We build crop-spraying equipment and sell it through farm dealers. They are asking for a battery-powered six-rotor spraying drone with a 30 L tank, for hire and for sale.

1. Volume is 2,000 a year. Factory cost is to stay under 3,500 euros without the battery, tooling included.
2. It carries 30 L, or 30 kg. Ready to fly with battery and an empty tank, it weighs 37 kg.
3. With a full tank it hovers on 8,800 W for 0.13 h, leaving a fifth of the charge. Full thrust is at least 1.6 times the loaded weight.
4. Every arm takes 285 N upward at its rotor. This is our rule for gusts.
5. It takes the pack our dealers stock: 51.8 V, 28 Ah, 448 A peak, 9.2 kg. The pack is 138 mm long, 235 mm wide and 290 mm high over handle and plug, with a groove 12 mm wide and 5 mm deep down each side. Its blade contacts face down.
6. It spans at most 3.2 m over the turning propellers. One person folds it without tools to fit 1.3 by 1.3 m, 0.85 m high.
7. It sprays at least 8 L a minute.
8. It stands full on a 20 degree slope and takes a 2 g landing, full, on one side first. Only the landing gear comes within 120 mm of the ground.
9. Tank and pack come out without tools. A dealer changes any arm or drive with hand tools under one cover.
10. It works outdoors, in the wet, among farm chemicals, at 0 to 50 °C.
11. We assemble, wire and test in house. Suppliers nearby cast, machine, press, weld, cut and bend metal, mould plastics and rubber, wind composites, build circuit boards and coat. Motors, pumps and electronics can be bought in.

**Design reasoning**

**What a full tank asks of six rotors**

At 67 kg the aircraft weighs 657 N. I assume that 0.62 of the pack's power reaches the air. Six 914 mm (36 in) propellers sweep 3.94 m², so hover takes 657^1.5 / √(2 × 1.225 × 3.94) / 0.62 = 8.7 kW. Four fifths of the pack's 1,450 Wh then last 0.13 h.

Propellers of 30 in would need 10.5 kW and end the flight at 0.11 h. At 40 in they save a tenth of the power and still fit, at 3.17 m. But each arm grows by 100 mm and its moment at the hub by 16 %. I take 36 in and keep a larger size as a way out if the mass runs over.

The bought motor turns 100 rpm a volt and takes 3,600 W, at which one rotor lifts about 200 N. Its data sheet promises 285 N, which this propeller can't give. The arms are still sized for 285 N, as the brief demands.

**A frame that the tank can leave upwards**

The rotors stand on a regular hexagon, 1,950 mm across, with 61 mm between neighbouring discs. A closed centre deck with the tank slung below would be simple. But the tank is over 530 mm tall and hangs low, so it could never come out downwards. Instead two beams run fore and aft, 274 mm apart inside. The tank's shoulder rests on them and its belly hangs between. The pack slides in behind it on two rails, into a fixed socket.

Tank and pack balance each other roughly. Emptying the tank moves the centre of gravity by about 40 mm.

**Taking 182 N m into two beams**

At a side arm's socket, 285 N × 638 mm makes 182 N m. The root's square shank is 70 mm long, so roof and floor of the socket each see about 3 kN. A moulded hub in glass-filled nylon holds three such sockets. A 3 mm aluminium plate screwed over its ribs closes it to a stiff box.

The beams are 28 × 45 × 2 mm in 6061-T6. With all six rotors at 285 N and no relief from the load, each sees about 272 N m at its holes near the middle, or about 94 MPa.

The cost aim settles the hubs. Nose and tail share one mould, and each hub is drilled afterwards for what it carries. Two different hubs would need a second large tool.

**Folding sideways**

Arms that fold down need no room beside the body, but their axes are 570 mm above the ground and a rear arm reaches over 660 mm past its fold. It would hit the ground. All fold axes are therefore upright. The front side folds stand further out, so the front arms lie outside the rear ones.

A threaded sleeve locks each fold. An over-centre latch is quicker, but the 169 N m at a rear fold would pull about 3.4 kN through one hook. The sleeve spreads this over four and a half turns of a 56 mm thread. When it is undone, two squeezed rubber discs hold the arm with an estimated 7 N m, or 12 N by hand at a rear motor.

The arm tubes are carbon fibre, 40 mm outside and 37 inside. At a rear knuckle's mouth they see 285 × 485 / 1,683 = 82 MPa. The cross bolt's holes, just inside, raise this to as much as 113 MPa before their notch effect, so the drilled tube belongs in the test of point 4. Aluminium of the same section would stay below its yield strength of about 240 MPa, but adds 0.66 kg over six arms.

**Drives and blades**

At 69.5 kg, my mass estimate, hover needs about 4.2 N m a motor (1.39 kW at about 3,170 rpm), against 4.5 lasting and 8 peak. The propeller sits directly on the motor, with no reducer. Two 6001 bearings, each with a dynamic rating near 5 kN, carry the hover thrust of 114 N easily.

At 4,200 rpm a 125 g blade, with its mass at about 0.18 m, pulls 4.4 kN. Held by a plate on one side only, its 8 mm screw would bend to 570 MPa. A strap on the other side roughly halves that.

Each motor sits on a die-cast mount, which also holds the potted controller. A cast clamp below grips the tube and, on the side arms, carries the spray drop. A peg in the tube's wall sets the shaft upright.

**Current, leads and water**

Each controller limits itself to 70 A. With pumps and electronics, all six draw 427 A, under the pack's 448 A. Each pole has two 25 mm² leads to the rear board, and two 16 mm² leads go on to the front board. They run in ducts inside the beams, plus beside minus, so that their fields largely cancel at the compass. Motor leads run through the arms, with three turns of slack in each tube.

Covers with skirts and a gasket shed water, rubber bungs shut the arms, and drains empty the bays. Damp still gets in, so the board maker must varnish both boards after soldering, with their contacts masked. The model doesn't list this coating yet.

**Spray**

Two bought diaphragm pumps of 5 L a minute each feed one side. Four drops under the side rotors carry eight flat-fan nozzles with anti-drip valves. Each drop hangs on a silicone sleeve, so that it gives way to a branch. The 12 mm suction hose parts from the tank at a dry-break coupling.

**Standing in stubble**

The skids are 638 mm apart and 614 mm long over their caps. The lowest part outside the landing gear is the tank's coupling, at 147 mm. A 2 g landing on one side puts 1,364 N on one skid. On a stone midway between the legs this makes 125 N m, or 203 MPa in a 25 × 1.5 mm tube. A 22 mm tube would reach 269 MPa and yield.

**Processes at 2,000 a year**

- Hubs, roots, knuckles and sleeves are moulded, with draft of about half a degree to one degree. The sockets open alternately up and down, so they need no slides. Lock threads are cut on a lathe.
- The tank is rotationally moulded in polyethylene. A blow mould would make it faster, but costs far more than this volume repays.
- Mounts and clamps are die cast, with 1.5 degrees outside and 3 degrees in the cores.
- Beams and gear tubes are sawn and drilled from stock. Flat plates are laser cut or stamped.
- Motors, controllers, pumps, sensors, nozzles, arm tubes and blades are bought.

**Assembly and service**

Hubs, beams and plates go together first, then landing gear, boards, arms, drives, spray parts, electronics, covers and propellers. Tank and pack come last, each held down by a spring catch. An arm's power and throttle leads unplug in the hub.

**Check against the brief**

The larger propellers and longer arms of point 3, with their folds and the turned sockets of point 6, are not yet in the model that follows; they hold up its release, and so do the costing in point 1, the buyer's answer in point 2, and the props and straps in point 6.

1. Cost: not costed; prices for parts, tools and assembly must be added up before release. The shared hub mould, sawn tube, rotational moulding and bought drives serve it.
2. Capacity: met, about 32 L to the brim. Mass: missed, at an estimated 39.5 kg. Carbon fibre for beams and gear tubes would save under 1 kg of the 2.5, at a higher price. Would the buyer accept 39.7 kg, if point 3 is met?
3. Hover: missed. At 69.5 kg it takes about 9.25 kW and lasts 0.125 h. The propellers must grow to 38 in: 9.25 × 36 / 38 = 8.76 kW, or 0.13 h, which leaves about 0.2 kg for longer blades and arms. Both this and the motor's torque, 4.2 × 38 / 36 = 4.4 N m against 4.5 lasting, are close, so flight time and motor heat must be tested in a hover with a full tank. Each arm grows by 51 mm, which brings the span to 3.02 m and the hub in point 4 to about 76 MPa, so the longer arm is the one to test there. Thrust: calculated at 1,200 / 682 = 1.76 times the weight, to be tested.
4. 285 N an arm: to be tested. Estimates give 57 MPa in the roots and, with a loose fit, 70 in the hub, against about 80 for the nylon at 50 °C. The edge of a root's tip peaks higher, in compression. Hand torque doesn't keep the fold's faces shut at this load, so the joint needs a fatigue test when warm. A side motor may rise about 40 mm.
5. Pack: met, with 0.6 mm of play a side.
6. Span: met, 2.86 m. Folded: met, under 1.15 m each way and about 0.77 m high. For the longer arms of point 3 the folds must be set out anew: a rear arm's lamp now stows about 45 mm from a front root, less than the 51 mm added. Lengthened along their own lines, the side arms would also leave only 29 mm between front and rear discs. To keep 61 mm, their sockets must turn by about 1.4 degrees in the hub, before its mould is cut. Folded arms must be propped and strapped for the road; the six props and the straps are still missing from the model and must be designed before release.
7. Spray: the pumps are rated for 10 L a minute together. Flow at the nozzles is to be tested.
8. Slope: met. The skids bear to 302 mm fore and aft. Even with the centre of gravity 590 mm up, above the arm tubes' axes, and 40 mm off the middle, it tips only at atan((302 − 40) / 590) = 24 degrees. Clearance: met, 147 mm. Landing: the skids hold, with 203 MPa against about 240 at yield; legs and moulded joints are to be tested.
9. Tank and pack: met. Arms and drives: met under one cover. At the front the avionics plate comes off first, and for the nose arm the camera too.
10. Weather: to be tested. The bays are meant to be splash-proof, not watertight. Farm chemicals and heat: not shown. Lenses, covers, hoses and seals must be soaked in the usual sprays, and the controllers' temperature in a hover at 50 °C must be worked out.

design.py (build123d, millimetres) builds the pieces and their assembly, and ends with product, the parts list, where each made piece names the folder of its shop programs. Its other words: bodies: what moves as one, the first standing still; joins: how the copies of a body hold; joints: a tree, each at 0 in the pose drawn; cables: drawn only; order: each copy with the way it comes from, and how far; show: about six seconds of the product at work; carries: the load of its use; yearly: how many are made in a year; spec: the ratings, loads, sizes and flows of such a product; drives: what moves each axis; tools: tool points with their payload; balances: it walks, flies, swims or balances. Part 1 of 5:

FILE: design.py
"""Six-rotor crop-spraying drone with a 30 L tank, a plug-in battery and folding arms. The nose is at +x."""

from collections import namedtuple
from functools import cache
from itertools import product as product_of
from math import atan, cos, pi, radians, sin, tan

from build123d import *


BOTH = (1, -1)
X, Y, Z = Vector(1, 0, 0), Vector(0, 1, 0), Vector(0, 0, 1)
DRAFT, CORE_DRAFT, SLIDE_DRAFT = 1, 0.6, 0.55  # moulded walls; cores and ribs; long seats
CAST_DRAFT, CAST_CORE_DRAFT = 1.5, 3  # die castings
M3_CLEAR, M4_CLEAR, M5_CLEAR, M6_CLEAR = 3.4, 4.5, 5.5, 6.4
PILOT, SMALL_PILOT = 3.3, 2.3  # for tapping screws ST4.2 and ST2.9
INSERT_D, INSERT_L, SHORT_INSERT_L = 4, 6, 4  # brass inserts M3
RIVET_NUT_D, RIVET_NUT_L, RIVET_NUT_THREAD, RIVET_NUT_HEAD = 5, 8.5, 5, 0.3  # blind rivet nuts M3
SHEET, BEND_R, SHEET_CORNER = 2, 3, 4

# Rotor layout: a regular hexagon
WHEELBASE = 1950
ARM_Z = 570
SIDE_HEADING = 79
END_REACH, FRONT_REACH, REAR_REACH = 467, 533, 593  # from the fold to the motor
END_FOLD, FRONT_FOLD, REAR_FOLD = 104, 99, 101
END_PROP_ANGLE, SIDE_PROP_ANGLE = 87, 22

# Beams
BEAM_W, BEAM_H, BEAM_WALL = 28, 45, 2
BEAM_END, BEAM_Y, BEAM_Z = 292, 151, 550  # half the length, the middle, the underside
BEAM_IN, BEAM_OUT, BEAM_TOP = BEAM_Y - BEAM_W / 2, BEAM_Y + BEAM_W / 2, BEAM_Z + BEAM_H
HUB_BOLT_XS, BEAM_BOLT_Y = (230, 280), 158.5  # the upright bolts stand beside the duct
BEAM_SLEEVE_D, RAIL_SLEEVE_D = 8, 6  # they keep the bolts from crushing the beams
LOW_ROW, HIGH_ROW = 559, 585  # heights of the screws in the beam's sides
DUCT_W, DUCT_H, DUCT_WALL, DUCT_L = 15, 20, 1, 590  # guards the leads inside each beam and past its sawn ends
DUCT_Y, DUCT_Z = BEAM_IN + BEAM_WALL + DUCT_W / 2, LOW_ROW + RAIL_SLEEVE_D / 2 + DUCT_H / 2
DUCT_BOLT_XS = (-13, 130)  # the duct rests on their sleeves

# Covers: corners of the plan from the nose round to the beam, each with the height where its bevel starts
COVER_Z, COVER_WALL, COVER_R = 545, 2.5, 3.5
COVER_NOSE, COVER_CHEEK = (466, 62, 622), (420, 150, 611)
COVER_LOBE_OUT, COVER_LOBE_IN = (405, 211, 608), (329, 231, 602)
COVER_WAIST, COVER_TAIL = (252, 172, 606), (212, 172, 604)
COVER_PEAK, COVER_BROW = (295, 82, 661), (464, 66, 629)  # ends of the crease beside the spine
COVER_LOBE_TOP, COVER_FLANK = (392, 203, 622), (250, 160, 626)
SPINE_CREST, SPINE_NOSE, SPINE_TAIL = (290, 65, 674), (462, 51, 640), (249, 67, 667)
SPINE_BEVEL, SPINE_DROP = 14, 5
COVER_BAY = ((249, 72), (235, 132), (212, 164))  # the back wall, which clears tank and battery
COVER_BAY_Z = BEAM_TOP + 1.5
ARM_NOTCH, ARM_NOTCH_R = 45, 7.5
BADGE_X, BADGE_L, BADGE_W, BADGE_DEPTH = 440, 16, 64, 0.8  # a sunk field on the spine
TAB_STEP_X, TAB_STEP = 249, 5  # the tab on each beam ends higher than the skirt
COVER_SCREW_X, COVER_SCREW_Z, CHEEK_SCREW_Z = 238, 572, 566

# Hubs
HUB_Z, HUB_FLOOR, HUB_TOP = 546.5, BEAM_Z, BEAM_TOP
HUB_INSET, HUB_WALL, HUB_RIB = COVER_WALL + 0.3, 3, 2.2
HUB_BACK = ((248.5, 72), (233.5, 133), (215.5, 133))
SHELF_X, SHELF_W = 194, 248  # the floor runs on under the battery's socket
HUB_BAY = ((390, 120), (370, 147), (334, 156), (334, BEAM_OUT), (0, BEAM_OUT))
HUB_RIBS_ACROSS = ((277, 240), (305, 191), (426, 90))  # x, and how far to each side the rib runs
HUB_RIBS_ALONG = ((60, 0), (90, 0), (121, 0), (162, 350), (190, 305))  # y, and the x at which the rib starts
KEEL_H, KEEL_XS, KEEL_YS = 5, (280, 310, 340, 375), (0, 40, 80, 125)  # ribs under the floor
HUB_UNDER = HUB_Z - KEEL_H
BOSS_D, BOSS_TOP, BOSS_PILOT_L = 9, 559, 15
BRACKET_SCREWS = [(x, s * KEEL_YS[1]) for x in (KEEL_XS[0], KEEL_XS[2]) for s in BOTH]
CAMERA_X, CAMERA_SCREW_Y = 409, 41
HUB_BOSSES = BRACKET_SCREWS + [(CAMERA_X, s * CAMERA_SCREW_Y) for s in BOTH]
DRAINS, DRAIN_D = [(x, s * 103) for x in (254, 362) for s in BOTH], 4  # in the corners of the bay's floor
GROMMET_X, GROMMET_Y, GROMMET_D = 294, 103, 18
GROMMET_WAYS = ((0, -3.5, 4), (4.2, -0.5, 2.5), (-4.2, -0.5, 2.5), (2.2, 4.2, 2.5), (-2.2, 4.2, 2.5))  # x, y and diameter
PLUS_Y, MINUS_Y, LEAD_Z, LEAD_HOLE, DATA_HOLE = 15, 33, 578, 15, 8  # the battery's leads pass the rear hub's back wall with their lugs
SOCKET_SCREW_Y = 60
SOCKET_ROOF = 33  # how far the roof of an arm's socket reaches in from the mouth
ROOF_EASE_L, ROOF_EASE = 10, 3  # the roof rises at this angle to the mouth, so that the root bears by the keeper's bosses
CORING_YS, CORING_DEPTH = (17, 21), 1  # grooves behind a socket's corners
ROOF_CORING, FLOOR_CORING = (-36, -5), (-74, -30)  # their ends, from the mouth
# A bar under each socket's mouth carries the arm's weight; its bolts stand beside the root, in sleeves, and hang from the hub plate
KEEPER_X, KEEPER_BOLT_Y, KEEPER_W, KEEPER_L, KEEPER_T, KEEPER_BOSS_D = -17, 27.5, 20, 68, 4, 12.5
# A plate on the ribs closes their cells to a box, which takes the arms' moments to the beams
LID_T, LID_ACCESS, LID_BOSS_D, LID_PILOT_L, LID_CORE_D = 3, 12, 8.2, 14, 5.2
LID_BAY_X, LID_BAY_Y, LID_BAY_R = 383, 124, 30
LID_OUTLINE = ((461, 61, 4), (415.5, 148, 4), (401, 207, 4), (330, 225.5, 4), (253, 167, 4), (221.5, 167, 2), (221.5, 160, 4),
               (245, LID_BAY_Y, 2), (LID_BAY_X, LID_BAY_Y, LID_BAY_R))
LID_SCREWS = [(x, s * y) for s in BOTH
              for x, y in ((426, 25), (393, 24.5), (391, 60), (440, 60), (391, 121), (414, 121), (396, 162), (382.5, 174), (377, 145),
                                                    (333, 179), (331, 166), (305, 166), (277, 171), (284, 131.5), (250, 131.5))]
BACKING_L, BACKING_W, BACKING_T = 72, 21, 5  # under the floor of each beam's channel
BACKING_X = sum(HUB_BOLT_XS) / 2
GASKET_T, GASKET_W = 2, 6

# Folding joints: x runs out along the arm from the joint face, and the arm folds towards -y
# The root's tongue is a closed box, which a folded arm twists; it lies between the knuckle's two fingers
PIVOT_Y, FINGER_R, FINGER_T, FINGER_GAP, FINGER_LEAD_IN = -11, 9, 5, 1.15, 2
TONGUE_H, TONGUE_EYE, POCKET_Y, POCKET_R, POCKET_TAPER, FLAT_WALL = 22.6, 5.6, -10.7, 4.6, 4.5, 4.2
FINGER_Z = TONGUE_H / 2 + FINGER_GAP + FINGER_T / 2
# The pivot's screw seats on the end of the barrel bolt, which is 0.1 longer than the fingers are wide
PIN_D, PIN_L, PIN_HEAD_D, PIN_THREAD_L, PIVOT_BORE = 8, 35, 12, 18, 8.1
# The fingers squeeze two rubber discs by a fifth, with 750 N: 7 N m hold a folded arm
DISC_D, DISC_BORE, DISC_T, DISC_SEAT = 2 * FINGER_R, 8.2, 1.5, 0.5
MITRE, RELIEF, RELIEF_CORNER = 53, 12, 7  # behind the pivot
ROOT_DEPTH, KNUCKLE_DEPTH, HINGE_BORE, BULKHEAD = 39, 19, 45, 3
COLLAR_FLAT, COLLAR_FLAT_ANGLE = 24.7, 41  # flats thin the wall where the fingers meet it
WINDOW_Y0, WINDOW_Y1, WINDOW_W = 1.5, 15.5, 25  # cable way, which the lead's plug passes
THREAD_D, THREAD_MINOR, THREAD_PITCH, THREAD_ANGLE = 56, 52.6, 5, 30  # a stub trapezoidal thread
THREAD_DEPTH, THREAD_TIP = 2, 2.1  # of the groove in either piece
ROOT_THREAD_L, SLEEVE_LEAD_IN, RUN_OUT, ROOT_RELIEF_D, SLEEVE_RELIEF_D = 23, 8, 5.5, 51.8, 56.8
ROOT_RELIEF_W, RELIEF_R = 7.5, 2.5  # the root's relief is cut by a round tool
# The round barrel runs into the square shank by a funnel with an even wall: x and radius at its ends, outside and inside
FLARE, FLARE_R, FUNNEL, FUNNEL_W = ((-27, 26.1), (-42.5, 19.5)), 30, ((-21.5, 22.25), (-ROOT_DEPTH, 15.6)), 31.6
# An O-ring in the sleeve's neck drags evenly on the knuckle over the whole thread, so that the sleeve can't shake loose
RING_BORE, RING_CORD, RING_X, RING_GROOVE_D, RING_GROOVE_W = 47, 2, 33, 51, 2.65
COLLAR_D, COLLAR_L, SHOULDER_ANGLE, SHOULDER_R = 52.3, 26, 30, 2  # the knuckle's end, whose shoulder the sleeve draws in
GATE, SPOT_D, SPOT_L = Vector(KNUCKLE_DEPTH + 1, COLLAR_D / 2, 0), 5, 0.3  # a spot drill takes the gate's mark off the collar
ROOT_NECK, ROOT_STRETCH = 45, REAR_REACH - FRONT_REACH  # joint face to hub; more on the front side arms
SHANK_TIP, SHANK_HOLLOW, SHANK_L, SHANK_R, SHANK_PLAY = 38.6, 34.2, 70, 6, 0.15
HOLLOW_H, HOLLOW_R = 33, 5.5  # the tip bears on its floor and corners, which are thicker than its sides
THROAT_H, THROAT_R, FUNNEL_R = 30.4, 4, 2  # the shank's roof and floor thicken towards the funnel
ROOT_BOLT_X, ROOT_WASHER_D, ROOT_WASHER_T = -56, 30, 1.5  # from the socket's mouth, where the root is hardly bent
SLEEVE_HOLE = BEAM_SLEEVE_D + 0.2
ANTENNA_X, ANTENNA_HOLE, FOOT_L, FOOT_W, FOOT_T = -70, 6, 40, 30, 2.5
FOOT_SCREWS = [(sx * 16, sy * 11) for sx in BOTH for sy in BOTH]
KNUCKLE_D, KNUCKLE_END_D = 47.4, 46.6
KNUCKLE_STEP, KNUCKLE_L, KNUCKLE_FLAT, CROSS_BOLT_X = 59, 108, 45.8, 96.5  # the bolt stands beyond the sleeve's travel
SLEEVE_D, SLEEVE_MOUTH, SLEEVE_END, SLEEVE_TRAVEL = 62, -30.5, 36, 54.5
TUBE_D, TUBE_WALL, TUBE_PLAY, TUBE_START, TUBE_PAST = 40, 1.5, 0.1, KNUCKLE_DEPTH + BULKHEAD, 20
# Rubber bungs shut each root's tip and each tube's outer end round the leads
BUNG_T, BUNG_WALL, BUNG_SQUEEZE, BUNG_DRAFT = 7, 3, 0.5, 3
LEAD_D, LINK_D, BATTERY_D, SIGNAL_D, COAX_D = 5, 8.5, 10, 2.5, 2  # silicone leads of 10 AWG, 16 and 25 mm2; signal cable; coaxial cable
LEAD_WAYS, SIGNAL_WAY = ((8.5, 7, 75), (8.5, -7, -45)), (13.5, 0, 15)  # y and z in the hinge, clear of its bolts; angle in the tube
COAX_Y, COAX_Z, LEAD_ACROSS, SIGNAL_ACROSS = -9, 8, 5, 11  # the antennas' leads in the root; the others at the tube's outer end
FRONT_BAND, REAR_BAND, BAND_L, BAND_WALL, BAND_EYE = 255, 440, 14, 2.5, 29  # hose bands, from the motor

# Drives: x runs out along the arm from the motor's axis, z up from the tube's axis
MOUNT_X0, MOUNT_X1, MOUNT_W, MOUNT_TOP, MOUNT_WALL = -88, 48, 51, 36, 3.2
CLAMP_GAP, CLAMP_EAR_H = 0.6, 9
CLAMP_SCREWS = [(x, s * 26.5) for x in (-72, 8) for s in BOTH]
CLAMP_BOSS_D = 9.8
KEY_X, KEY_D, KEY_L = -40, 6, 3  # a peg in the mount's seat enters the tube and sets the shaft upright
FLANGE_D, FLANGE_T = 88, 4
MOTOR_SCREWS = [(sx * 21, sy * 33) for sx in BOTH for sy in BOTH]
TRAY_FLOOR, HUMP_TOP = 14, TUBE_D / 2 + MOUNT_WALL  # the controller's tray
CHAMBER_DRAIN = (Vector(TUBE_PAST + 11, 0, 0), -Z, 3, MOUNT_W / 2)  # in the floor of the cable chamber
DROP_X, DROP_PAD, PAD_L, PAD_W, PAD_WALL, PAD_RIB, PAD_BOSS_D = -18, -35, 60, 44, 2.2, 2, 6
DROP_SCREWS = [(DROP_X + sx * 25.5, sy * 17.5) for sx in BOTH for sy in BOTH]
LENS_X, LENS_D, LENS_L, LENS_WALL, LENS_FLANGE_D, LENS_FLANGE_T = 41, 40, 38, 2, 43.5, 3.5
LENS_R, LENS_FLUTES, FLUTE_D, FLUTE_DEPTH, FLUTE_START = 9, 12, 6, 0.5, 10
LAMP_BOARD_D, LAMP_BOARD_T = 37, 1.6
CAPACITOR_X, CAPACITOR_D = -75, 16
HOOD_X1, HOOD_W, HOOD_H, HOOD_WALL, HOOD_FLANGE = -54, 45, 19, 2, 2.5
MOTOR_D, MOTOR_FOOT, MOTOR_TOP = 104, 6.5, 81
STATOR_D, STATOR_H, STATOR_Z, SLOTS, MAGNETS = 96, 26, 46.5, 36, 42
STATOR_YOKE, STATOR_SHOE, TOOTH_W = 33, 46.5, 3.2  # radii and width
BELL_Z, BELL_WALL, BELL_TOP_T = MOUNT_TOP + MOTOR_FOOT + 1, 3, 3
FLUX_RING_T, BELL_SPIGOT_L, AIR_GAP = 2, 1.5, 0.4  # a steel ring on the bell's spigot closes the magnets' field
MAGNET_TOP, MAGNET_BACK = STATOR_Z + STATOR_H, MOTOR_D / 2 - FLUX_RING_T  # height and radius
FLUX_RING_TOP = MAGNET_TOP + BELL_SPIGOT_L
SHAFT_D, BEARING_D, BEARING_W, TOWER_D = 12, 28, 8, 36  # bearings 6001
BEARING_ZS = (38, 66)
MOTOR_BOSS_D, MOTOR_BOSS_H, PROP_CIRCLE = 42, 12.5, 31
BELL_SCREW_Y = 41
PHASE_X, PHASE_YS, PHASE_WAY = -36, (-7, 0, 7), 23  # the motor's leads leave its foot sideways
PHASE_D, POST_X, POST_D, POST_H, POST_PITCH = 4, -61, 4, 5, 12  # and are soldered to the controller's posts
POT_X0, POT_X1, POT_W, POT_FLOOR, POT_WALL = -65.5, -46, 35, 27, 1.5  # the posts stand in a well, which is then filled

# Propellers, 36 x 12 in
PROP_D, PROP_PITCH, BLADE_PIVOT = 914, 305, 35
PLATE_T, STRAP_T, WASHER_T, WASHER_D, BLADE_ROOT_T, BLADE_ROOT_D = 6, 4, 0.5, 26, 12, 30
PLATE_Z = MOTOR_TOP + MOTOR_BOSS_H
BLADE_Z = PLATE_Z + PLATE_T + WASHER_T + BLADE_ROOT_T / 2
STRAP_Z = BLADE_Z + BLADE_ROOT_T / 2 + WASHER_T
STRAP_END_D, STRAP_WAIST, STRAP_SHOULDER = 28, 13, 16
STRAP_FLUTE_L, STRAP_FLUTE_W, STRAP_FLUTE_DEPTH = 48, 6, 0.5
SHOULDER_D, SHOULDER_L, SHOULDER_THREAD_L, FIT_PLAY = 8, 25, 11, 0.04  # the blades turn on shoulder screws ISO 7379
PLAIN_WASHER_T = 1.6
# Three disc springs in series fill the 2 mm that the stack leaves of the shoulder, with 115 N, whatever the nut's torque.
# They are 2.7 high when free and 1.2 when flat, which takes the stack's scatter of 0.55 either way
SPRING_D, SPRING_BORE, SPRING_T, SPRINGS = 16, 8.2, 0.4, 3
SPRING_ROOM = PLATE_Z + SHOULDER_L - STRAP_Z - STRAP_T
# radius, leading edge, trailing edge, thickness, share of the full pitch angle
BLADE_ROWS = ((44, 11, -11, 10, 0), (62, 13, -14, 10, 0.05), (85, 18, -23, 9, 0.45), (115, 23, -35, 8, 0.85), (150, 26, -39, 7, 1),
              (195, 24, -35, 6, 1),
              (250, 22, -30, 5, 1), (320, 19, -24, 4, 1), (390, 16, -18, 3, 1), (435, 13, -13, 2.4, 1), (PROP_D / 2, 7, -11, 1.6, 1))
BLADE_LEAD, BLADE_LAG = 124, 121  # as far as a blade swings before it meets the screws of its plate

# Nozzle drops: z is 0 at the pad under the drive and negative below it
ADAPTER_T, SPIGOT_D, SPIGOT_L, SPIGOT_WALL = 3.5, 18, 22, 3.5
FLEX_D, FLEX_L = 25, 48
STEM_TOP = -ADAPTER_T - FLEX_L
STEM_D, FORK_Z, FORK_WALL = 22, -224, 2.5
BRANCH_XS, BRANCH_DROP, BRANCH_W, BRANCH_H = (-180, 94), 42, 18, 24
EYE_Z, EYE_D, EYE_H, NOZZLE_STEM = FORK_Z - BRANCH_DROP, 18, 24, 10
FORK_PAD, FORK_SCREW_Z = 16, FORK_Z + 14
FLEX_SCREW_ZS = (-ADAPTER_T - 12, STEM_TOP + 12)
NOZZLE_H, TIP_H, ELBOW_H, ELBOW_REACH = 40, 16, 22, 18
STEM_FLATS, EYE_KEY_H, STEM_PAST, ELBOW_DEPTH, ELBOW_SEAL_T = 8.5, 4, 7, 9, 2.5  # the flats key the fan across the track
TEE_D, TEE_ARM, TEE_EAR, TEE_EAR_T = 14, 21, 13, 3
HOSE_D, SUCTION_D = 8, 12

# Landing gear
LEG_X, SPLAY = 183, 17.5
LEG_D, SKID_D, BAR_D, GEAR_WALL = 28, 25, 18, 1.5
SKID_Z, SKID_L, SKID_CAP_L, SKID_CAP_D = 17, 606, 26, 34
BAR_Z, BRACE_Y = 205, 128
TEE_WALL, TEE_PLAY, SHELL_GAP = 3, 0.15, 0.3
Tee = namedtuple("Tee", "run branch angle length floor reach")  # tube sizes, the angle between them, and the branch's depths
SKID_TEE = Tee(SKID_D, LEG_D, 90, 46, 16, 54)
BAR_TEE = Tee(LEG_D, BAR_D, 90 + SPLAY, 50, 21, 52)
BRACE_TEE = Tee(BAR_D, BAR_D, 90, 36, 12.5, 42)
SADDLE_L, SADDLE_WALL, SADDLE_H, SADDLE_FLOOR, SADDLE_REACH = 44, 3.2, 44, 8, 52
SADDLE_BOLTS = ((-12, LOW_ROW), (12, HIGH_ROW), (12, LOW_ROW), (-12, HIGH_ROW))
SKID_Y = BEAM_Y + (BEAM_Z - SKID_Z) * tan(radians(SPLAY))
BAR_Y = BEAM_Y + (BEAM_Z - BAR_Z) * tan(radians(SPLAY))
LEG_SPAN = (BEAM_Z - SKID_Z) / cos(radians(SPLAY))
BAR_UP_LEG = (BAR_Z - SKID_Z) / cos(radians(SPLAY))
SADDLE_SCREW = (SADDLE_FLOOR + SADDLE_REACH) / 2 + 4
LEG_L = LEG_SPAN - SKID_TEE.floor - SADDLE_FLOOR
BAR_L = 2 * (BAR_Y - BAR_TEE.floor)
BRACE_L = 2 * (LEG_X - BRACE_TEE.floor)
LEG_WAY = Vector(0, sin(radians(SPLAY)), -cos(radians(SPLAY)))
CLIP_DROP, CLIP_OUT = 28, 17

# Tank
TANK_X, TANK_WALL, TANK_R = 76, 3.5, 10
TANK_HALF_L, TANK_CORNER, TANK_CORNER_Y, TANK_HALF_W = 154, 124, 130, 171
TANK_SHOULDER, TANK_TOP, TANK_TOP_HALF_W = 680, 730, 96
TANK_STEP_X, TANK_STEP = 126, 6
APRON_HALF_L, APRON_HALF_W = 163, 52  # the swell on each end of the shoulder
BELLY_X0, BELLY_X1, BELLY_HALF_W, BELLY_Z = -62, 178, 125, 292
PANEL_ZS, PANEL_FROM, PANEL_DEPTH = ((362, 428), (476, 500)), 52, 3  # sunk panels beside the rib
SUMP_Z, SUMP_HALF = 200, 44
TANK_RIB_W, TANK_RIB_H, TOP_RIB_W, TOP_RIB_H = 40, 6, 28, 3
CREST_FLARE, FLANK_FLARE = 3, 6.5  # each side rib flares into the shoulder, and centres the tank in the mouth of its guide
NECK_Y, NECK_Z, NECK_TILT, NECK_H = 125, 708, 30, 35
NECK_D, NECK_MAJOR, NECK_PITCH, NECK_TURNS = 91, 95, 6, 2  # DIN 96 canister neck
THREAD_ROOT, THREAD_CREST, THREAD_PLAY = 3, 1.6, 0.4  # widths of its ridge; radial play
CAP_D, CAP_H, CAP_WALL, CAP_RIBS, CAP_SEAL_T = 104, 23, 3, 18, 2
VENT_R, VENT_ANGLE, VENT_D = 25, -35, 4  # the breather, whose spout lies on the crown
VENT_BORE = 2.5  # lets in as much air as the pumps draw liquid
CAP_SEAL_SQUEEZED = 0.8 * CAP_SEAL_T
NECK_BORE, CAP_SEAL_D, CAP_SEAL_BORE = 78, NECK_MAJOR, 76
OUTLET_Y, OUTLET_D, OUTLET_L, STRAINER_THREAD, STRAINER_THREAD_L, STRAINER_D = -14, 25, 14, 24, 10, 20
STRAINER_SEAL_T, STRAINER_COLLAR, COUPLING_STEM, COUPLING_L, COUPLING_Z = 2, -22, 14, 12, -43
FLOAT_Y, FLOAT_D, FLOAT_STEM, FLOAT_SQUEEZE, FLOAT_PLUG_Z = 26, 16, 11, 0.5, 20  # it falls with 0.8 L left
GUIDE_L, GUIDE_H, GUIDE_T, GUIDE_SCREW, GUIDE_PLAY = 92, 42, 3, 37, 3  # the play takes the moulding's 2 %

# Spring catches on the left beam, which keep battery and tank from lifting: y runs outboard from the nose
CATCH_L, CATCH_W, CATCH_PIN, CATCH_OUT, CATCH_STROKE, CATCH_EAR_T = 36, 15, 8, 20.5, 18, 3
CATCH_SCREWS = [(s * 13, 22) for s in BOTH]
BATTERY_CATCH_Y, TANK_CATCH_Y, CATCH_PLAY = 128, 138, 1.3
# The tank's pin reaches into a groove under the beam. A tank 2 % small, pushed away from it, keeps 5 mm; one 2 % large still latches
GROOVE_Y, GROOVE_H, GROOVE_R = TANK_CATCH_Y - CATCH_OUT - GUIDE_PLAY, 16, 3

# Battery, 290 x 235 x 138 over handle and plug nose
BATTERY_X0, BATTERY_X1, BATTERY_W, BATTERY_Z, BATTERY_H, BATTERY_L = -180, -92, 235, 362, 290, 138
BATTERY_LID_Z, BATTERY_TOP = 600, 634
RAIL_X, RAIL_L, RAIL_BOLT, TONGUE_W, TONGUE_DEPTH = -123, 68, 24, 12, 5
RAIL_PLAY, BATTERY_LEAD_IN, RAIL_PLATE_H = 0.6, 8, BEAM_H - 2 * BEAM_WALL
TRAY_W, TRAY_PLAY, TRAY_BOLT = 64, 1.5, 22
TRAY_SLOT_W = 8
TRAY_Y = BATTERY_W / 2 + TRAY_PLAY + SHEET / 2
TRAY_SLOTS = [(x, z, 62) for x in (-18, 0, 18) for z in (412, 496)]  # in the sides: x, height of the middle, length
TRAY_FLOOR_SLOTS = [(x, y, 50) for x in (-18, 0, 18) for y in (-70, 0, 70)]
BATTERY_NOSE = BATTERY_X1 - BATTERY_L
HANDLE_X = (BATTERY_X0 + BATTERY_X1) / 2 - 2
WELL_X0, WELL_X1, WELL_W, WELL_DEPTH = -174, -124, 128, 22  # room for a gloved hand under the handle
# Two tabs for each pole, and four short data tabs in a row: CAN high, CAN low, presence and signal ground.
# The pack switches on through its pre-charge path only once the presence tab has met
PLUG_NOSE_X, TAB_YS = BATTERY_X0 - 26, [s * y for y in (PLUS_Y, MINUS_Y) for s in BOTH]
TAB_W, TAB_T, TAB_L, TAB_ROOT = 22, 2, 18, 8
DATA_TAB_W, DATA_TAB_L, DATA_PITCH, DATA_WAYS = 2.5, 14, 6.5, 4
CONTACT_W, CONTACT_T, CONTACT_L, CONTACT_PRELOAD, SLOT_CHAMFER = 4.2, 0.5, 19, 0.3, 1.5
# Two pins find the socket before the tabs do, and take the pack's side loads
GUIDE_PINS, GUIDE_PIN_D, GUIDE_PIN_L, GUIDE_PIN_PLAY = [(-203, s * 46) for s in BOTH], 8, 26, 0.5
SOCKET_Z, SOCKET_TOP, SOCKET_W, SOCKET_FLANGE_T, SOCKET_FLANGE_H, SOCKET_SEAL_T = 560, BATTERY_LID_Z - 2, 108, 5, 30, 1

# Electrics and pumps
BOARD_X, BOARD_L, BOARD_W, BOARD_T, BOARD_Z = 304, 92, 132, 2, 564
BOARD_HOLES = [(x, s * y) for x, y in ((-40, 60), (40, 24)) for s in BOTH]
PLUG_PLACES = (((46, 0), 0), ((30, 66), 90), ((30, -66), -90))  # mouths of the motors' plugs, and the way they face
PLUG_W, PLUG_L, PLUG_H, PLUG_GRIP = 23, 28, 12.5, 14
PLUG_PINS, PLUG_PITCH, PLUG_HOLE = 24, 12, 4.5  # from the mouth; apart; their holes
# Each arm's throttle lead parts at a sealed plug on the hub plate: mouths, and the way they face
SIGNAL_PLACES = (((403, -58), 90), ((335, 133), 0), ((335, -133), 0))
SIGNAL_L, SIGNAL_W, SIGNAL_H, SIGNAL_GRIP, SIGNAL_NOSE = 20, 10, 7, 12, 9
PLUS_TERMINALS, MINUS_TERMINALS = [(8, s * PLUS_Y) for s in BOTH], [(-10, s * MINUS_Y) for s in BOTH]
AUX_PLUGS = ((-32, 48), (-32, -48), (-32, 0))
TERMINAL_W, TERMINAL_H, LUG_T, LUG_L, WAVE_T = 13, 9, 2, 24, 0.5
TERMINAL_ROWS, TERMINAL_PITCH, TERMINAL_HOLE = 5, 2.54, 1.6  # M6 terminal with 25 pins
AUX_PITCH, AUX_HOLE = 5, 2.7  # XT30 socket
SPACER_L = 40
DECK_Z = BOARD_Z + BOARD_T + SPACER_L
DECK_X0, DECK_X1, DECK_W, GNSS_X, GNSS_D = 258, 372, 180, 408, 56
DECK_SLOT_X, DECK_SLOT_L, DECK_SLOT_W = 329.5, 40, 10
POWER_MODULE_X = 353
PUMP_X, PUMP_Y, PUMP_Z, PUMP_L, PUMP_W, PUMP_T = 310, 62, 385, 123, 76, 52
PUMP_BOLTS = [(PUMP_X + s * 32, z) for s in BOTH for z in (452, 498)]
PUMP_PORT_Z, PUMP_TEE_Y, PUMP_TEE_TILT = 402, 138, 42
BRACKET_X0, BRACKET_SIDE_X, BRACKET_X1, BRACKET_Z, BRACKET_TONGUE = 250, 266, 352, 440, 68
METER_Z, METER_BOLT_Y, METER_BOLT_Z = PUMP_PORT_Z, 24, 450
PUMP_FOOT = 4
METER_X, METER_PORT_Y = BRACKET_X0 - 15, 12
RADAR_Y, RADAR_L, RADAR_W, RADAR_H, RADAR_EAR_T = -80, 64, 94, 18, 4
RADAR_HOLES = [(sx * 22, sy * 40) for sx in BOTH for sy in BOTH]
RADAR_BEND_X, RADAR_TILT, RADAR_UP = 262, 12, 38
RADAR_CLAMP_H, RADAR_CLAMP_GAP = 12.5, 0.4
RADAR_DECK = BAR_Z - RADAR_CLAMP_H
COMPASS_X, COMPASS_L, COMPASS_W, COMPASS_H = 234, 30, 24, 10  # on the radars' bracket, 0.35 m below the nearest motor lead


def facing(at, axis, x=None):
    return Plane(origin=at, z_dir=axis) if x is None else Plane(origin=at, x_dir=x, z_dir=axis)


def rise(length, angle):
    return length * tan(radians(angle))


def heading(angle):
    return Vector(cos(radians(angle)), sin(radians(angle)), 0)


def polygon(points, plane=Plane.XY, radius=0):
    anticlockwise = sum(a[0] * b[1] - b[0] * a[1] for a, b in zip(points, points[1:] + points[:1])) > 0
    with BuildSketch(plane) as shape:
        Polygon(*(points if anticlockwise else points[::-1]), align=None)
        if radius:
            fillet(shape.vertices(), radius)
    return shape.sketch


def rectangle(width, height, plane=Plane.XY, radius=0):
    return polygon([(-width / 2, -height / 2), (width / 2, -height / 2), (width / 2, height / 2), (-width / 2, height / 2)], plane, radius)


def mirrored(points):
    """A closed outline from its half on the +y side."""
    return [p[:2] for p in points] + [(p[0], -p[1]) for p in reversed(points)]


def turn(points, plane=Plane.XY, mode=Mode.ADD):
    """Revolves a half section of (radius, height) points about the plane's normal."""
    revolve(polygon(points, facing(plane.origin, -plane.y_dir, plane.x_dir)), Axis(plane.origin, plane.z_dir), mode=mode)


def peg(at, axis, d, length, draft=0, mode=Mode.ADD):
    turn([(0, 0), (d / 2, 0), (d / 2 - rise(length, draft), length), (0, length)], facing(at, axis), mode)


def bore(at, axis, d, depth, draft=0):
    peg(at, axis, d, depth, draft, Mode.SUBTRACT)


def drillings(holes):
    """The room of several holes, each given by start, direction, diameter and depth."""
    with BuildPart() as room:
        for hole in holes:
            peg(*hole[:4])
    return room.part


def block(x0, x1, y0, y1, z0, z1, radius=0, draft=0, mode=Mode.ADD):
    """A block that narrows by its draft from z0 towards z1, up or down."""
    plane = facing(((x0 + x1) / 2, (y0 + y1) / 2, z0), Z if z1 > z0 else -Z, X)
    extrude(rectangle(abs(x1 - x0), abs(y1 - y0), plane, radius), abs(z1 - z0), taper=draft, mode=mode)


def facet(a, b, c):
    """The plane through three points, facing up."""
    normal = (Vector(b) - Vector(a)).cross(Vector(c) - Vector(a))
    return facing(a, normal if normal.Z > 0 else -normal)


def convex(planes, inset=0):
    """All that lies behind the planes."""
    with BuildPart() as body:
        Box(WHEELBASE, WHEELBASE, WHEELBASE)
        for plane in planes:
            split(bisect_by=plane.offset(-inset), keep=Keep.BOTTOM)
    return body.part


def faceted(planes, inset=0):
    """All that lies behind the planes and their mirror images about y = 0."""
    images = [facing((p.origin.X, -p.origin.Y, p.origin.Z), (p.z_dir.X, -p.z_dir.Y, p.z_dir.Z)) for p in planes if abs(p.z_dir.Y) > 1e-6]
    return convex(planes + images, inset)


Arm = namedtuple("Arm", "name motor hinge reach fold spin prop")


def arm(name, azimuth, course, reach, fold, fold_way, spin, prop_angle):
    """An arm's frames: one at its motor, one at its fold. Spin is 1 for anticlockwise from above."""
    motor, out = heading(azimuth) * WHEELBASE / 2 + Z * ARM_Z, heading(course)
    pivot = fold_way.cross(out).normalized()
    return Arm(name, facing(motor, Z, out).location, facing(motor - out * reach, pivot, out).location, reach, fold, spin,
               Location(motor, prop_angle))


ARMS = (
    arm("nose", 0, 0, END_REACH, END_FOLD, Y, 1, END_PROP_ANGLE),
    arm("front left", 60, SIDE_HEADING, FRONT_REACH, FRONT_FOLD, -X, -1, -SIDE_PROP_ANGLE),
    arm("rear left", 120, 180 - SIDE_HEADING, REAR_REACH, REAR_FOLD, X, 1, SIDE_PROP_ANGLE),
    arm("tail", 180, 180, END_REACH, END_FOLD, Y, -1, END_PROP_ANGLE),
    arm("rear right", 240, 180 + SIDE_HEADING, REAR_REACH, REAR_FOLD, X, 1, -SIDE_PROP_ANGLE),
    arm("front right", 300, -SIDE_HEADING, FRONT_REACH, FRONT_FOLD, -X, -1, SIDE_PROP_ANGLE),
)
# The mouths of a hub's three sockets, with x out along the arm
SOCKETS = [ARMS[k].motor * Pos(-reach - ROOT_NECK, 0, 0) for k, reach in ((0, END_REACH), (1, REAR_REACH), (5, REAR_REACH))]


# ---------------------------------------------------------------- frame


def outward(a, b):
    return Vector(b[1] - a[1], a[0] - b[0], 0).normalized()


def skirt(a, b):
    """The cover's drafted side between two corners of its plan."""
    return facing((a[0], a[1], COVER_Z), outward(a, b) + Z * rise(1, DRAFT))


def bevel(a, b):
    """The 45 degree facet above that side."""
    return facet(a, b, Vector(a) - outward(a, b) + Z)


def cheek_screw(side, inset=0):
    """Where the screw stands in the cover's cheek, with z outward."""
    out = outward(COVER_NOSE, COVER_CHEEK)
    at = (Vector(*COVER_NOSE[:2]) + Vector(*COVER_CHEEK[:2])) / 2 + Z * CHEEK_SCREW_Z - out * (inset
            + rise(CHEEK_SCREW_Z - COVER_Z - 3, DRAFT))
    return facing((at.X, side * at.Y, at.Z), (out.X, side * out.Y, 0))


def tab_screw(side):
    return facing((COVER_SCREW_X, side * (COVER_TAIL[1] - rise(COVER_SCREW_Z - COVER_Z - 3, DRAFT)), COVER_SCREW_Z), Y * side)


@cache
def cover_body(inset=0, bottom=COVER_Z):
    """The cover as a solid: a middle, a lobe over each side arm and a raised spine. With an inset it is the room inside."""
    nose_image = (COVER_NOSE[0], -COVER_NOSE[1], COVER_NOSE[2])
    floor = facing((0, 0, bottom + inset), -Z)
    tops = [facet(SPINE_CREST, end, Vector(end) - Y) for end in (SPINE_NOSE, SPINE_TAIL)]
    roof = [facet(COVER_PEAK, COVER_BROW, COVER_LOBE_TOP), facet(COVER_PEAK, COVER_LOBE_TOP, COVER_FLANK),
            *(top.offset(-2 * SPINE_DROP) for top in tops)]
    nose, tail = skirt(nose_image, COVER_NOSE), skirt(COVER_TAIL, (COVER_TAIL[0], 0))
    sides = lambda *corners: [make(a, b) for a, b in zip(corners, corners[1:]) for make in (skirt, bevel)]
    spine = []
    for end, top in zip((SPINE_NOSE, SPINE_TAIL), tops):
        edge = [Vector(p) + Y * SPINE_BEVEL - Z * SPINE_DROP for p in (SPINE_CREST, end)]
        spine += [top, facet(SPINE_CREST, end, edge[0]), facet(*edge, edge[0] + Y - Z * 3)]
    lobe = convex([floor, *roof, *sides(COVER_CHEEK, COVER_LOBE_OUT, COVER_LOBE_IN, COVER_WAIST), tail,
                   facing((0, COVER_PEAK[1] + SPINE_BEVEL, 0), -Y)], inset)
    back_x, back_y = COVER_BAY[0]
    bay = [skirt(a, b) for a, b in zip([(back_x, -back_y), *COVER_BAY], COVER_BAY)]
    bay = [facing(p.origin, (p.z_dir.X, p.z_dir.Y, -p.z_dir.Z)) for p in bay]
    with BuildPart() as body:
        add(faceted([floor, nose, tail, *roof, *sides(COVER_NOSE, COVER_CHEEK), *sides(COVER_WAIST, COVER_TAIL)], inset))
        add([lobe, lobe.mirror(Plane.XZ)])
        add(faceted([facing((0, 0, COVER_BAY_Z + inset), -Z), nose, tail, skirt(COVER_NOSE, COVER_CHEEK), *spine], inset))
        add(faceted(bay, -inset), mode=Mode.SUBTRACT)
        fillet([edge for edge in body.edges() if abs((edge % 0).Z) > 0.99 and edge.length > 30 and edge.center().X > COVER_BAY[0][0]
                + 2 * COVER_R], COVER_R - inset)
    return body.part


def cover_openings():
    """What the skirt leaves open: the back below the hub's rim, a step under each tab, and a notch for each arm."""
    with BuildPart() as gaps:
        inner = COVER_TAIL[1] - COVER_WALL - rise(COVER_BAY_Z - COVER_Z, DRAFT) - 0.3
        extrude(polygon([(-inner - 1, COVER_Z - 5), (inner + 1, COVER_Z - 5), (inner, COVER_BAY_Z), (-inner, COVER_BAY_Z)], Plane.YZ),
                COVER_BAY[1][0] + 2 * COVER_WALL)
        block(0, COVER_BAY[0][0] + 2 * COVER_WALL, -BEAM_IN, BEAM_IN, COVER_Z - 5, COVER_BAY_Z)
        block(0, TAB_STEP_X, -2 * BEAM_Y, 2 * BEAM_Y, COVER_Z - 5, COVER_Z + TAB_STEP, draft=10)
        half, top = ARM_NOTCH / 2, ARM_NOTCH / 2
        for socket in SOCKETS:
            extrude(polygon([(-half - 1.5, -2 * top), (half + 1.5, -2 * top), (half, top), (-half, top)], Plane(socket * Plane.YZ.location),
                            ARM_NOTCH_R), 12, both=True)
    return gaps.part


def make_cover(drilled=True):
    with BuildPart() as cover:
        add(cover_body())
        add(cover_body(COVER_WALL, COVER_Z - 10), mode=Mode.SUBTRACT)
        add(cover_openings(), mode=Mode.SUBTRACT)
        with BuildPart(mode=Mode.SUBTRACT):
            block(BADGE_X - BADGE_L / 2, BADGE_X + BADGE_L / 2, -BADGE_W / 2, BADGE_W / 2, SPINE_NOSE[2] + 8, SPINE_NOSE[2], 4, 3)
            split(bisect_by=facet(SPINE_CREST, SPINE_NOSE, Vector(SPINE_NOSE) - Y).offset(-BADGE_DEPTH))
        for seat in cover_screws() if drilled else ():
            bore(seat.offset(1).origin, -seat.z_dir, M3_CLEAR, 2 * COVER_WALL)
    return cover.part


def cover_screws():
    return [cheek_screw(s) for s in BOTH] + [tab_screw(s) for s in BOTH]

def shank_section(x, width, radius):
    return rectangle(width, width, Plane.YZ.offset(x), radius)


def shank_width(from_tip):
    return SHANK_TIP + 2 * rise(from_tip, CORE_DRAFT)


def socket_room(socket, way):
    """Half of an arm's socket: open below (way = -1) at the mouth, and above (1) at the stop, which has a notch for the cables.
    Its corners have the shank's radius, and pass the load straight into the side walls.
    Thrust presses the root against the roof of the one and the floor of the other; no slide is needed."""
    def opening(x, half):
        far = half + rise(SHANK_L, CORE_DRAFT)
        return polygon([(-half, -way * half), (half, -way * half), (far, way * (SHANK_L - half)), (-far, way * (SHANK_L - half))],
                       Plane.YZ.offset(x), SHANK_R)
    lifts = ((-SHANK_L - 2, 0), (-ROOF_EASE_L, 0), (12, rise(ROOF_EASE_L + 12, ROOF_EASE)))
    with BuildPart() as room:
        loft([Pos(0, 0, lift) * opening(x, (shank_width(x + SHANK_L) + SHANK_PLAY) / 2) for x, lift in lifts], ruled=True)
        split(bisect_by=facing((-SOCKET_ROOF, 0, 0), (-way, 0, way * rise(1, 3))))
        if way > 0:
            split(bisect_by=facing((-SHANK_L, 0, -SHANK_TIP / 2), (1, 0, rise(1, CORE_DRAFT))))
            extrude(opening(-SHANK_L, SHANK_HOLLOW / 2), 2 * HUB_WALL, both=True)
    return socket * room.part


def hub_plan(z):
    """The hub's outline at a height: the cover's, less its wall."""
    shrink = rise(z - HUB_Z, DRAFT)
    with BuildSketch(Plane.XY.offset(z)) as plan:
        Polygon(*mirrored([COVER_NOSE, COVER_CHEEK, COVER_LOBE_OUT, COVER_LOBE_IN, COVER_WAIST, (0, COVER_TAIL[1])]), align=None)
        offset(amount=-HUB_INSET, kind=Kind.INTERSECTION)
        Polygon(*mirrored([*HUB_BACK, (HUB_BACK[2][0], WHEELBASE), (-1, WHEELBASE)]), align=None, mode=Mode.SUBTRACT)
        if shrink:
            offset(amount=-shrink, kind=Kind.INTERSECTION)
    return plan.sketch


def hub_pockets():
    """The electronics bay and the cells between the ribs, at the top of the hub."""
    tunnel_w, tunnel_l = shank_width(SHANK_L) + 2 * HUB_WALL, SHANK_L + HUB_WALL
    with BuildSketch() as free:
        add(hub_plan(HUB_TOP).moved(Pos(0, 0, -HUB_TOP)))
        offset(amount=-HUB_WALL, kind=Kind.INTERSECTION)
        with Locations(*[Pos(0, 0, -ARM_Z) * socket for socket in SOCKETS]):
            Rectangle(2 * tunnel_l, tunnel_w, mode=Mode.SUBTRACT)
        with Locations((0, BEAM_Y), (0, -BEAM_Y)):
            Rectangle(2 * BEAM_END, BEAM_W + 2 * HUB_WALL + 1, mode=Mode.SUBTRACT)
    bay_plan = mirrored(HUB_BAY)
    with BuildSketch() as bay:
        add(free.sketch)
        Polygon(*bay_plan, align=None, mode=Mode.INTERSECT)
    with BuildSketch() as cells:
        add(free.sketch)
        add(offset(polygon(bay_plan), HUB_RIB, kind=Kind.INTERSECTION, mode=Mode.PRIVATE), mode=Mode.SUBTRACT)
        with Locations(*[(HUB_RIBS_ACROSS[0][0], s * (BEAM_OUT + HUB_WALL + 0.3 + 15)) for s in BOTH]):  # the narrow corners beside the beams stay open
            Rectangle(HUB_RIBS_ACROSS[0][0] - COVER_WAIST[0] + 2, 30, align=(Align.MAX, Align.CENTER))
        for x, half in HUB_RIBS_ACROSS:
            with Locations((x, 0)):
                Rectangle(HUB_RIB, 2 * half, mode=Mode.SUBTRACT)
        for y, x in HUB_RIBS_ALONG:
            with Locations((x, y), (x, -y)):
                Rectangle(WHEELBASE, HUB_RIB, align=(Align.MIN, Align.CENTER), mode=Mode.SUBTRACT)
    roomy = [face for face in (*bay.faces(), *cells.faces()) if face.area > 1.5 * face.outer_wire().length]
    return [face.moved(Pos(0, 0, HUB_TOP)) for face in roomy]


def hub_keel():
    """The grid of ribs under the floor, with the feet of the screw bosses."""
    with BuildPart() as keel:
        for x in KEEL_XS:
            block(x - 1.3, x + 1.3, -KEEL_YS[-1], KEEL_YS[-1], HUB_Z, HUB_UNDER, draft=DRAFT)
        for y in sorted({s * y for y in KEEL_YS for s in BOTH}):
            block(KEEL_XS[0] - 20, KEEL_XS[-1] + 10, y - 1.3, y + 1.3, HUB_Z, HUB_UNDER, draft=DRAFT)
        for x, y in HUB_BOSSES:
            peg((x, y, HUB_Z), -Z, BOSS_D, KEEL_H, DRAFT)
    return keel.part


def in_socket(socket, x, y, z):
    """A point given along and across an arm's socket, at a height above the ground."""
    return (socket * Pos(x, y, z - ARM_Z)).position


def keeper_block(socket, more, z0, z1):
    """A block over the outline of a socket's keeper, larger all round."""
    with BuildPart() as room:
        half_w, half_l = KEEPER_W / 2 + more, KEEPER_L / 2 + more
        block(KEEPER_X - half_w, KEEPER_X + half_w, -half_l, half_l, z0 - ARM_Z, z1 - ARM_Z, SHEET_CORNER + more, DRAFT)
    return socket * room.part


def socket_corings(xs, z, way):
    """Shallow grooves, sunk up (way = 1) or down from a height, that keep the walls even behind each socket's round corners."""
    with BuildPart() as grooves:
        for s in BOTH:
            block(*xs, *[s * y for y in CORING_YS], z - ARM_Z, z - ARM_Z + way * CORING_DEPTH, 1.5, 10)
    return [socket * grooves.part for socket in SOCKETS]


def hub_bosses():
    """Bosses for top plate, keepers, pump bracket, camera, board and cover, and a stop for each beam."""
    with BuildPart() as bosses:
        for x, y in LID_SCREWS:
            peg((x, y, HUB_TOP), -Z, LID_BOSS_D, HUB_TOP - HUB_FLOOR, -CORE_DRAFT)
        for socket in SOCKETS:
            add(keeper_block(socket, HUB_WALL, HUB_FLOOR, HUB_FLOOR + HUB_WALL))
            for s in BOTH:
                peg(in_socket(socket, KEEPER_X, s * KEEPER_BOLT_Y, HUB_TOP), -Z, KEEPER_BOSS_D, HUB_TOP - HUB_FLOOR, -CORE_DRAFT)
        for x, y in HUB_BOSSES:
            peg((x, y, HUB_FLOOR), Z, BOSS_D, BOSS_TOP - HUB_FLOOR, DRAFT)
        for x, y in BOARD_HOLES:
            peg((BOARD_X + x, y, HUB_FLOOR), Z, 2 * INSERT_D + 0.5, BOARD_Z - HUB_FLOOR, DRAFT)
        for s in BOTH:
            column = cheek_screw(s, HUB_INSET + 3).origin
            peg((column.X, column.Y, HUB_FLOOR), Z, INSERT_D + 2.3, CHEEK_SCREW_Z + 6 - HUB_FLOOR, SLIDE_DRAFT)
            block(BEAM_END + 0.3, BEAM_END + 3, s * (BEAM_IN + 3), s * (BEAM_OUT - 3), HUB_FLOOR, HUB_FLOOR + 3, draft=DRAFT)
    return bosses.part


def boss_cores():
    """What is hollowed from below: tall bosses up to their pilot holes, the short ones' blind pilots, keepers' seats, sockets' corners."""
    with BuildPart() as cores:
        for x, y in LID_SCREWS:
            peg((x, y, HUB_Z), Z, LID_CORE_D, HUB_TOP - HUB_Z - LID_PILOT_L, CORE_DRAFT)
        for x, y in HUB_BOSSES:
            peg((x, y, HUB_UNDER), Z, PILOT + 0.15, BOSS_PILOT_L, SLIDE_DRAFT)
        add([keeper_block(socket, 0.4, HUB_Z, HUB_FLOOR) for socket in SOCKETS])
        add(socket_corings(FLOOR_CORING, HUB_Z, 1))
    return cores.part


def hub_holes():
    """The holes along the mould's pull."""
    with BuildPart() as pins:
        add(boss_cores())
        for x, y in LID_SCREWS:
            peg((x, y, HUB_TOP), -Z, PILOT, LID_PILOT_L, SLIDE_DRAFT)
        for x, s in product_of(HUB_BOLT_XS, BOTH):
            peg((x, s * BEAM_BOLT_Y, HUB_Z), Z, M5_CLEAR, HUB_FLOOR - HUB_Z)
        for x, y in DRAINS:
            peg((x, y, HUB_Z), Z, DRAIN_D, HUB_FLOOR - HUB_Z, -3 * DRAFT)
        for x, y in BOARD_HOLES:
            peg((BOARD_X + x, y, BOARD_Z), -Z, INSERT_D, INSERT_L + 1)
            peg((BOARD_X + x, y, BOARD_Z), -Z, INSERT_D - 0.3, BOARD_Z - HUB_FLOOR, CORE_DRAFT)
        for socket in SOCKETS:
            peg(in_socket(socket, ROOT_BOLT_X, 0, HUB_Z), Z, SLEEVE_HOLE, ARM_Z - HUB_Z, -SLIDE_DRAFT)
            for s in BOTH:
                peg(in_socket(socket, KEEPER_X, s * KEEPER_BOLT_Y, HUB_FLOOR), Z, SLEEVE_HOLE, HUB_TOP - HUB_FLOOR, -SLIDE_DRAFT)
    return pins.part


@cache
def hub_moulding():
    depth = HUB_TOP - HUB_FLOOR
    half = BEAM_W / 2 + 0.15 + rise(depth, CORE_DRAFT)
    with BuildPart() as hub:
        loft([hub_plan(HUB_Z), hub_plan(HUB_TOP)])
        for s in BOTH:  # channels for the beams
            block(HUB_BACK[2][0] - 10, BEAM_END + 4, s * BEAM_Y - half, s * BEAM_Y + half, HUB_TOP, HUB_FLOOR, draft=CORE_DRAFT,
                  mode=Mode.SUBTRACT)
        extrude([-pocket for pocket in hub_pockets()], depth, taper=CORE_DRAFT, mode=Mode.SUBTRACT)
        block(SHELF_X, HUB_BACK[0][0] + 2, -SHELF_W / 2, SHELF_W / 2, HUB_Z, HUB_FLOOR, 2, DRAFT)
        add([hub_keel(), hub_bosses()])
        add([socket_room(socket, way) for socket in SOCKETS for way in BOTH], mode=Mode.SUBTRACT)
        add([hub_holes(), *socket_corings(ROOF_CORING, HUB_TOP, -1)], mode=Mode.SUBTRACT)
    return hub.part


def cover_drillings():
    """Holes across the mould's pull, in both hubs: start, direction, diameter, depth."""
    holes = [(cheek_screw(s, HUB_INSET - 0.2).origin, -cheek_screw(s).z_dir, INSERT_D, INSERT_L + 2.5) for s in BOTH]
    return holes + [(seat.offset(-COVER_WALL).origin, -seat.z_dir, M3_CLEAR, 6) for seat in cover_screws()[2:]]


def front_hub_drillings():
    """Each hub is drilled only for what passes its walls, so that no hole stands open: here the leads of pumps and sensors."""
    return cover_drillings() + [((GROMMET_X, s * GROMMET_Y, HUB_Z), Z, GROMMET_D, 10) for s in BOTH]


def rear_hub_drillings():
    spots = [(y, LEAD_HOLE) for y in TAB_YS] + [(0, DATA_HOLE)] + [(s * SOCKET_SCREW_Y, M4_CLEAR) for s in BOTH]
    return cover_drillings() + [((HUB_BACK[0][0], y, LEAD_Z), X, d, 10) for y, d in spots]


def drilled_hub(holes):
    with BuildPart() as hub:
        add(hub_moulding())
        add(drillings(holes), mode=Mode.SUBTRACT)
    return hub.part


def make_front_hub():
    return drilled_hub(front_hub_drillings())


def make_rear_hub():
    return drilled_hub(rear_hub_drillings())


def make_hub_plate():
    at = lambda socket, x, y: tuple(in_socket(socket, x, y, HUB_TOP))[:2]
    bolts = [(x, s * BEAM_BOLT_Y) for x in HUB_BOLT_XS for s in BOTH]
    bolts += [at(socket, KEEPER_X, s * KEEPER_BOLT_Y) for socket in SOCKETS for s in BOTH]
    with BuildPart() as plate:
        extrude(rounded_polygon([(x, -y, r) for x, y, r in reversed(LID_OUTLINE)] + list(LID_OUTLINE)), LID_T)
        for d, spots in ((M4_CLEAR, LID_SCREWS), (M5_CLEAR, bolts), (LID_ACCESS, [at(socket, ROOT_BOLT_X, 0) for socket in SOCKETS])):
            with Locations(*spots):
                Hole(d / 2)
    return plate.part


def bar_outline(length, width):
    return [(sx * length / 2, sy * width / 2, SHEET_CORNER) for sx, sy in ((1, -1), (1, 1), (-1, 1), (-1, -1))]


def make_root_keeper():
    with BuildPart() as keeper:
        extrude(rounded_polygon(bar_outline(KEEPER_L, KEEPER_W)), KEEPER_T)
        with GridLocations(2 * KEEPER_BOLT_Y, 0, 2, 1):
            Hole(M5_CLEAR / 2)
    return keeper.part


def make_backing_plate():
    with BuildPart() as plate:
        extrude(rounded_polygon(bar_outline(BACKING_L, BACKING_W)), BACKING_T)
        with Locations(*[(x - BACKING_X, 0) for x in HUB_BOLT_XS]):
            Hole(M5_CLEAR / 2)
    return plate.part


def gasket_outline():
    """It lies under the whole of the cover's back wall: on the hub's rim, and across both beams to the skirt."""
    (back_x, back_y), (wing_x, wing_y), (tail_x, tail_y) = COVER_BAY
    half = [(back_x + 1.8, back_y), (wing_x + 1.2, wing_y), (tail_x + 2.2, tail_y + 1.5), (tail_x + 2.2, tail_y + 4)]
    line = [(x, -y) for x, y in reversed(half)] + half
    return [(x + GASKET_W / 2, y) for x, y in line] + [(x - GASKET_W / 2, y) for x, y in reversed(line)]


def make_cover_gasket():
    with BuildPart() as gasket:
        extrude(polygon(gasket_outline()), GASKET_T)
    return gasket.part


def beam_holes():
    """Start, direction, diameter and depth of each hole. The beam's origin is the middle of its section, and +y is outboard."""
    level = lambda z: z - BEAM_Z - BEAM_H / 2
    upright = [s * x for x in HUB_BOLT_XS for s in BOTH] + [RAIL_X + s * TRAY_BOLT for s in BOTH]
    rail = [(RAIL_X + s * RAIL_BOLT / 2, LOW_ROW) for s in BOTH] + [(x, LOW_ROW) for x in DUCT_BOLT_XS]
    across = [(s * (LEG_X + x), z) for s in BOTH for x, z in SADDLE_BOLTS[:2]] + rail
    holes = [((x, BEAM_BOLT_Y - BEAM_Y, BEAM_H / 2), -Z, d, depth) for x in upright
             for d, depth in ((M5_CLEAR, BEAM_H), (SLEEVE_HOLE, BEAM_WALL))]
    holes += [((x, BEAM_W / 2, level(z)), -Y, M4_CLEAR, BEAM_W) for x, z in across]
    holes += [((x, BEAM_W / 2, level(z)), -Y, RAIL_SLEEVE_D + 0.2, BEAM_WALL) for x, z in rail]
    holes += [((RAIL_X + s * RAIL_BOLT / 2, BEAM_W / 2, level(HIGH_ROW)), -Y, PILOT, BEAM_WALL) for s in BOTH]
    holes += [((s * COVER_SCREW_X, BEAM_W / 2, level(COVER_SCREW_Z)), -Y, RIVET_NUT_D, BEAM_WALL) for s in BOTH]
    return holes + [((TANK_X + s * GUIDE_SCREW, -BEAM_W / 2, level(LOW_ROW)), Y, PILOT, BEAM_WALL) for s in BOTH]


CATCHES = [facing((RAIL_X, BATTERY_CATCH_Y, BEAM_TOP), Z, X), facing((TANK_X, TANK_CATCH_Y, BEAM_Z), -Z, -X)]


def catch_holes():
    middle = Vector(0, BEAM_Y, BEAM_Z + BEAM_H / 2)
    return [(catch.from_local_coords(spot) - middle, -catch.z_dir, PILOT, BEAM_WALL) for catch in CATCHES for spot in CATCH_SCREWS]


def drilled_beam(holes):
    with BuildPart() as beam:
        with BuildSketch(Plane.YZ):
            RectangleRounded(BEAM_W, BEAM_H, BEAM_WALL)
            Rectangle(BEAM_W - 2 * BEAM_WALL, BEAM_H - 2 * BEAM_WALL, mode=Mode.SUBTRACT)
        extrude(amount=BEAM_END, both=True)
        add(drillings(holes), mode=Mode.SUBTRACT)
    return beam.part


def make_left_beam():
    return drilled_beam(beam_holes() + catch_holes())


def make_right_beam():
    with BuildPart() as beam:
        add(drilled_beam(beam_holes()))
        mirror(about=Plane.XZ, mode=Mode.REPLACE)
    return beam.part


def make_cable_duct():  # drawn with its lid shut
    with BuildPart() as duct:
        with BuildSketch(Plane.YZ):
            RectangleRounded(DUCT_W, DUCT_H, DUCT_WALL)
            Rectangle(DUCT_W - 2 * DUCT_WALL, DUCT_H - 2 * DUCT_WALL, mode=Mode.SUBTRACT)
        extrude(amount=DUCT_L / 2, both=True)
    return duct.part


CATCH_AXIS = facing((0, 0, CATCH_W / 2), Y)


def make_catch_body():  # the spring behind the pin's collar is left out
    (x, y), _ = CATCH_SCREWS
    with BuildPart() as body:
        block(-CATCH_W / 2, CATCH_W / 2, 0, CATCH_L, 0, CATCH_W)
        fillet(body.edges().filter_by(Axis.Y).group_by(Axis.Z)[-1], 4)
        block(-x - 5, x + 5, y - 7, y + 7, 0, CATCH_EAR_T, 3)
        r = CATCH_PIN / 2 + 0.05
        turn([(0, 0), (r, 0), (r, 10), (r + 1.5, 10), (r + 1.5, 14 + CATCH_STROKE), (r, 14 + CATCH_STROKE), (r, CATCH_L), (0, CATCH_L)],
             CATCH_AXIS, Mode.SUBTRACT)
        with Locations(*CATCH_SCREWS):
            Hole(M4_CLEAR / 2)
    return body.part


def make_catch_pin():
    r, handle = CATCH_PIN / 2, CATCH_L + 14
    with BuildPart() as pin:
        turn([(0, -CATCH_OUT), (r - 1, -CATCH_OUT), (r, 1 - CATCH_OUT), (r, 10), (r + 1.4, 10), (r + 1.4, 14), (r, 14), (r, handle),
              (0, handle)], CATCH_AXIS)
        peg((-15, handle, CATCH_W / 2), X, 10, 30)
    return pin.part


def bent(corners, plane, width, free_ends=(0, 1)):
    """A sheet bent along the corners of its middle line; the corners of its free ends are rounded."""
    with BuildPart() as strip:
        with BuildLine(plane) as middle:
            FilletPolyline(*corners, radius=BEND_R + SHEET / 2)
        path = middle.wire()
        sweep(rectangle(width, SHEET, facing(path @ 0, path % 0, plane.z_dir)), path)
        tips = [path @ end + plane.z_dir * (s * width / 2) for end in free_ends for s in BOTH]
        fillet([edge for edge in strip.edges() if any((edge.center() - tip).length < 0.01 for tip in tips)], SHEET_CORNER)
    return strip.part
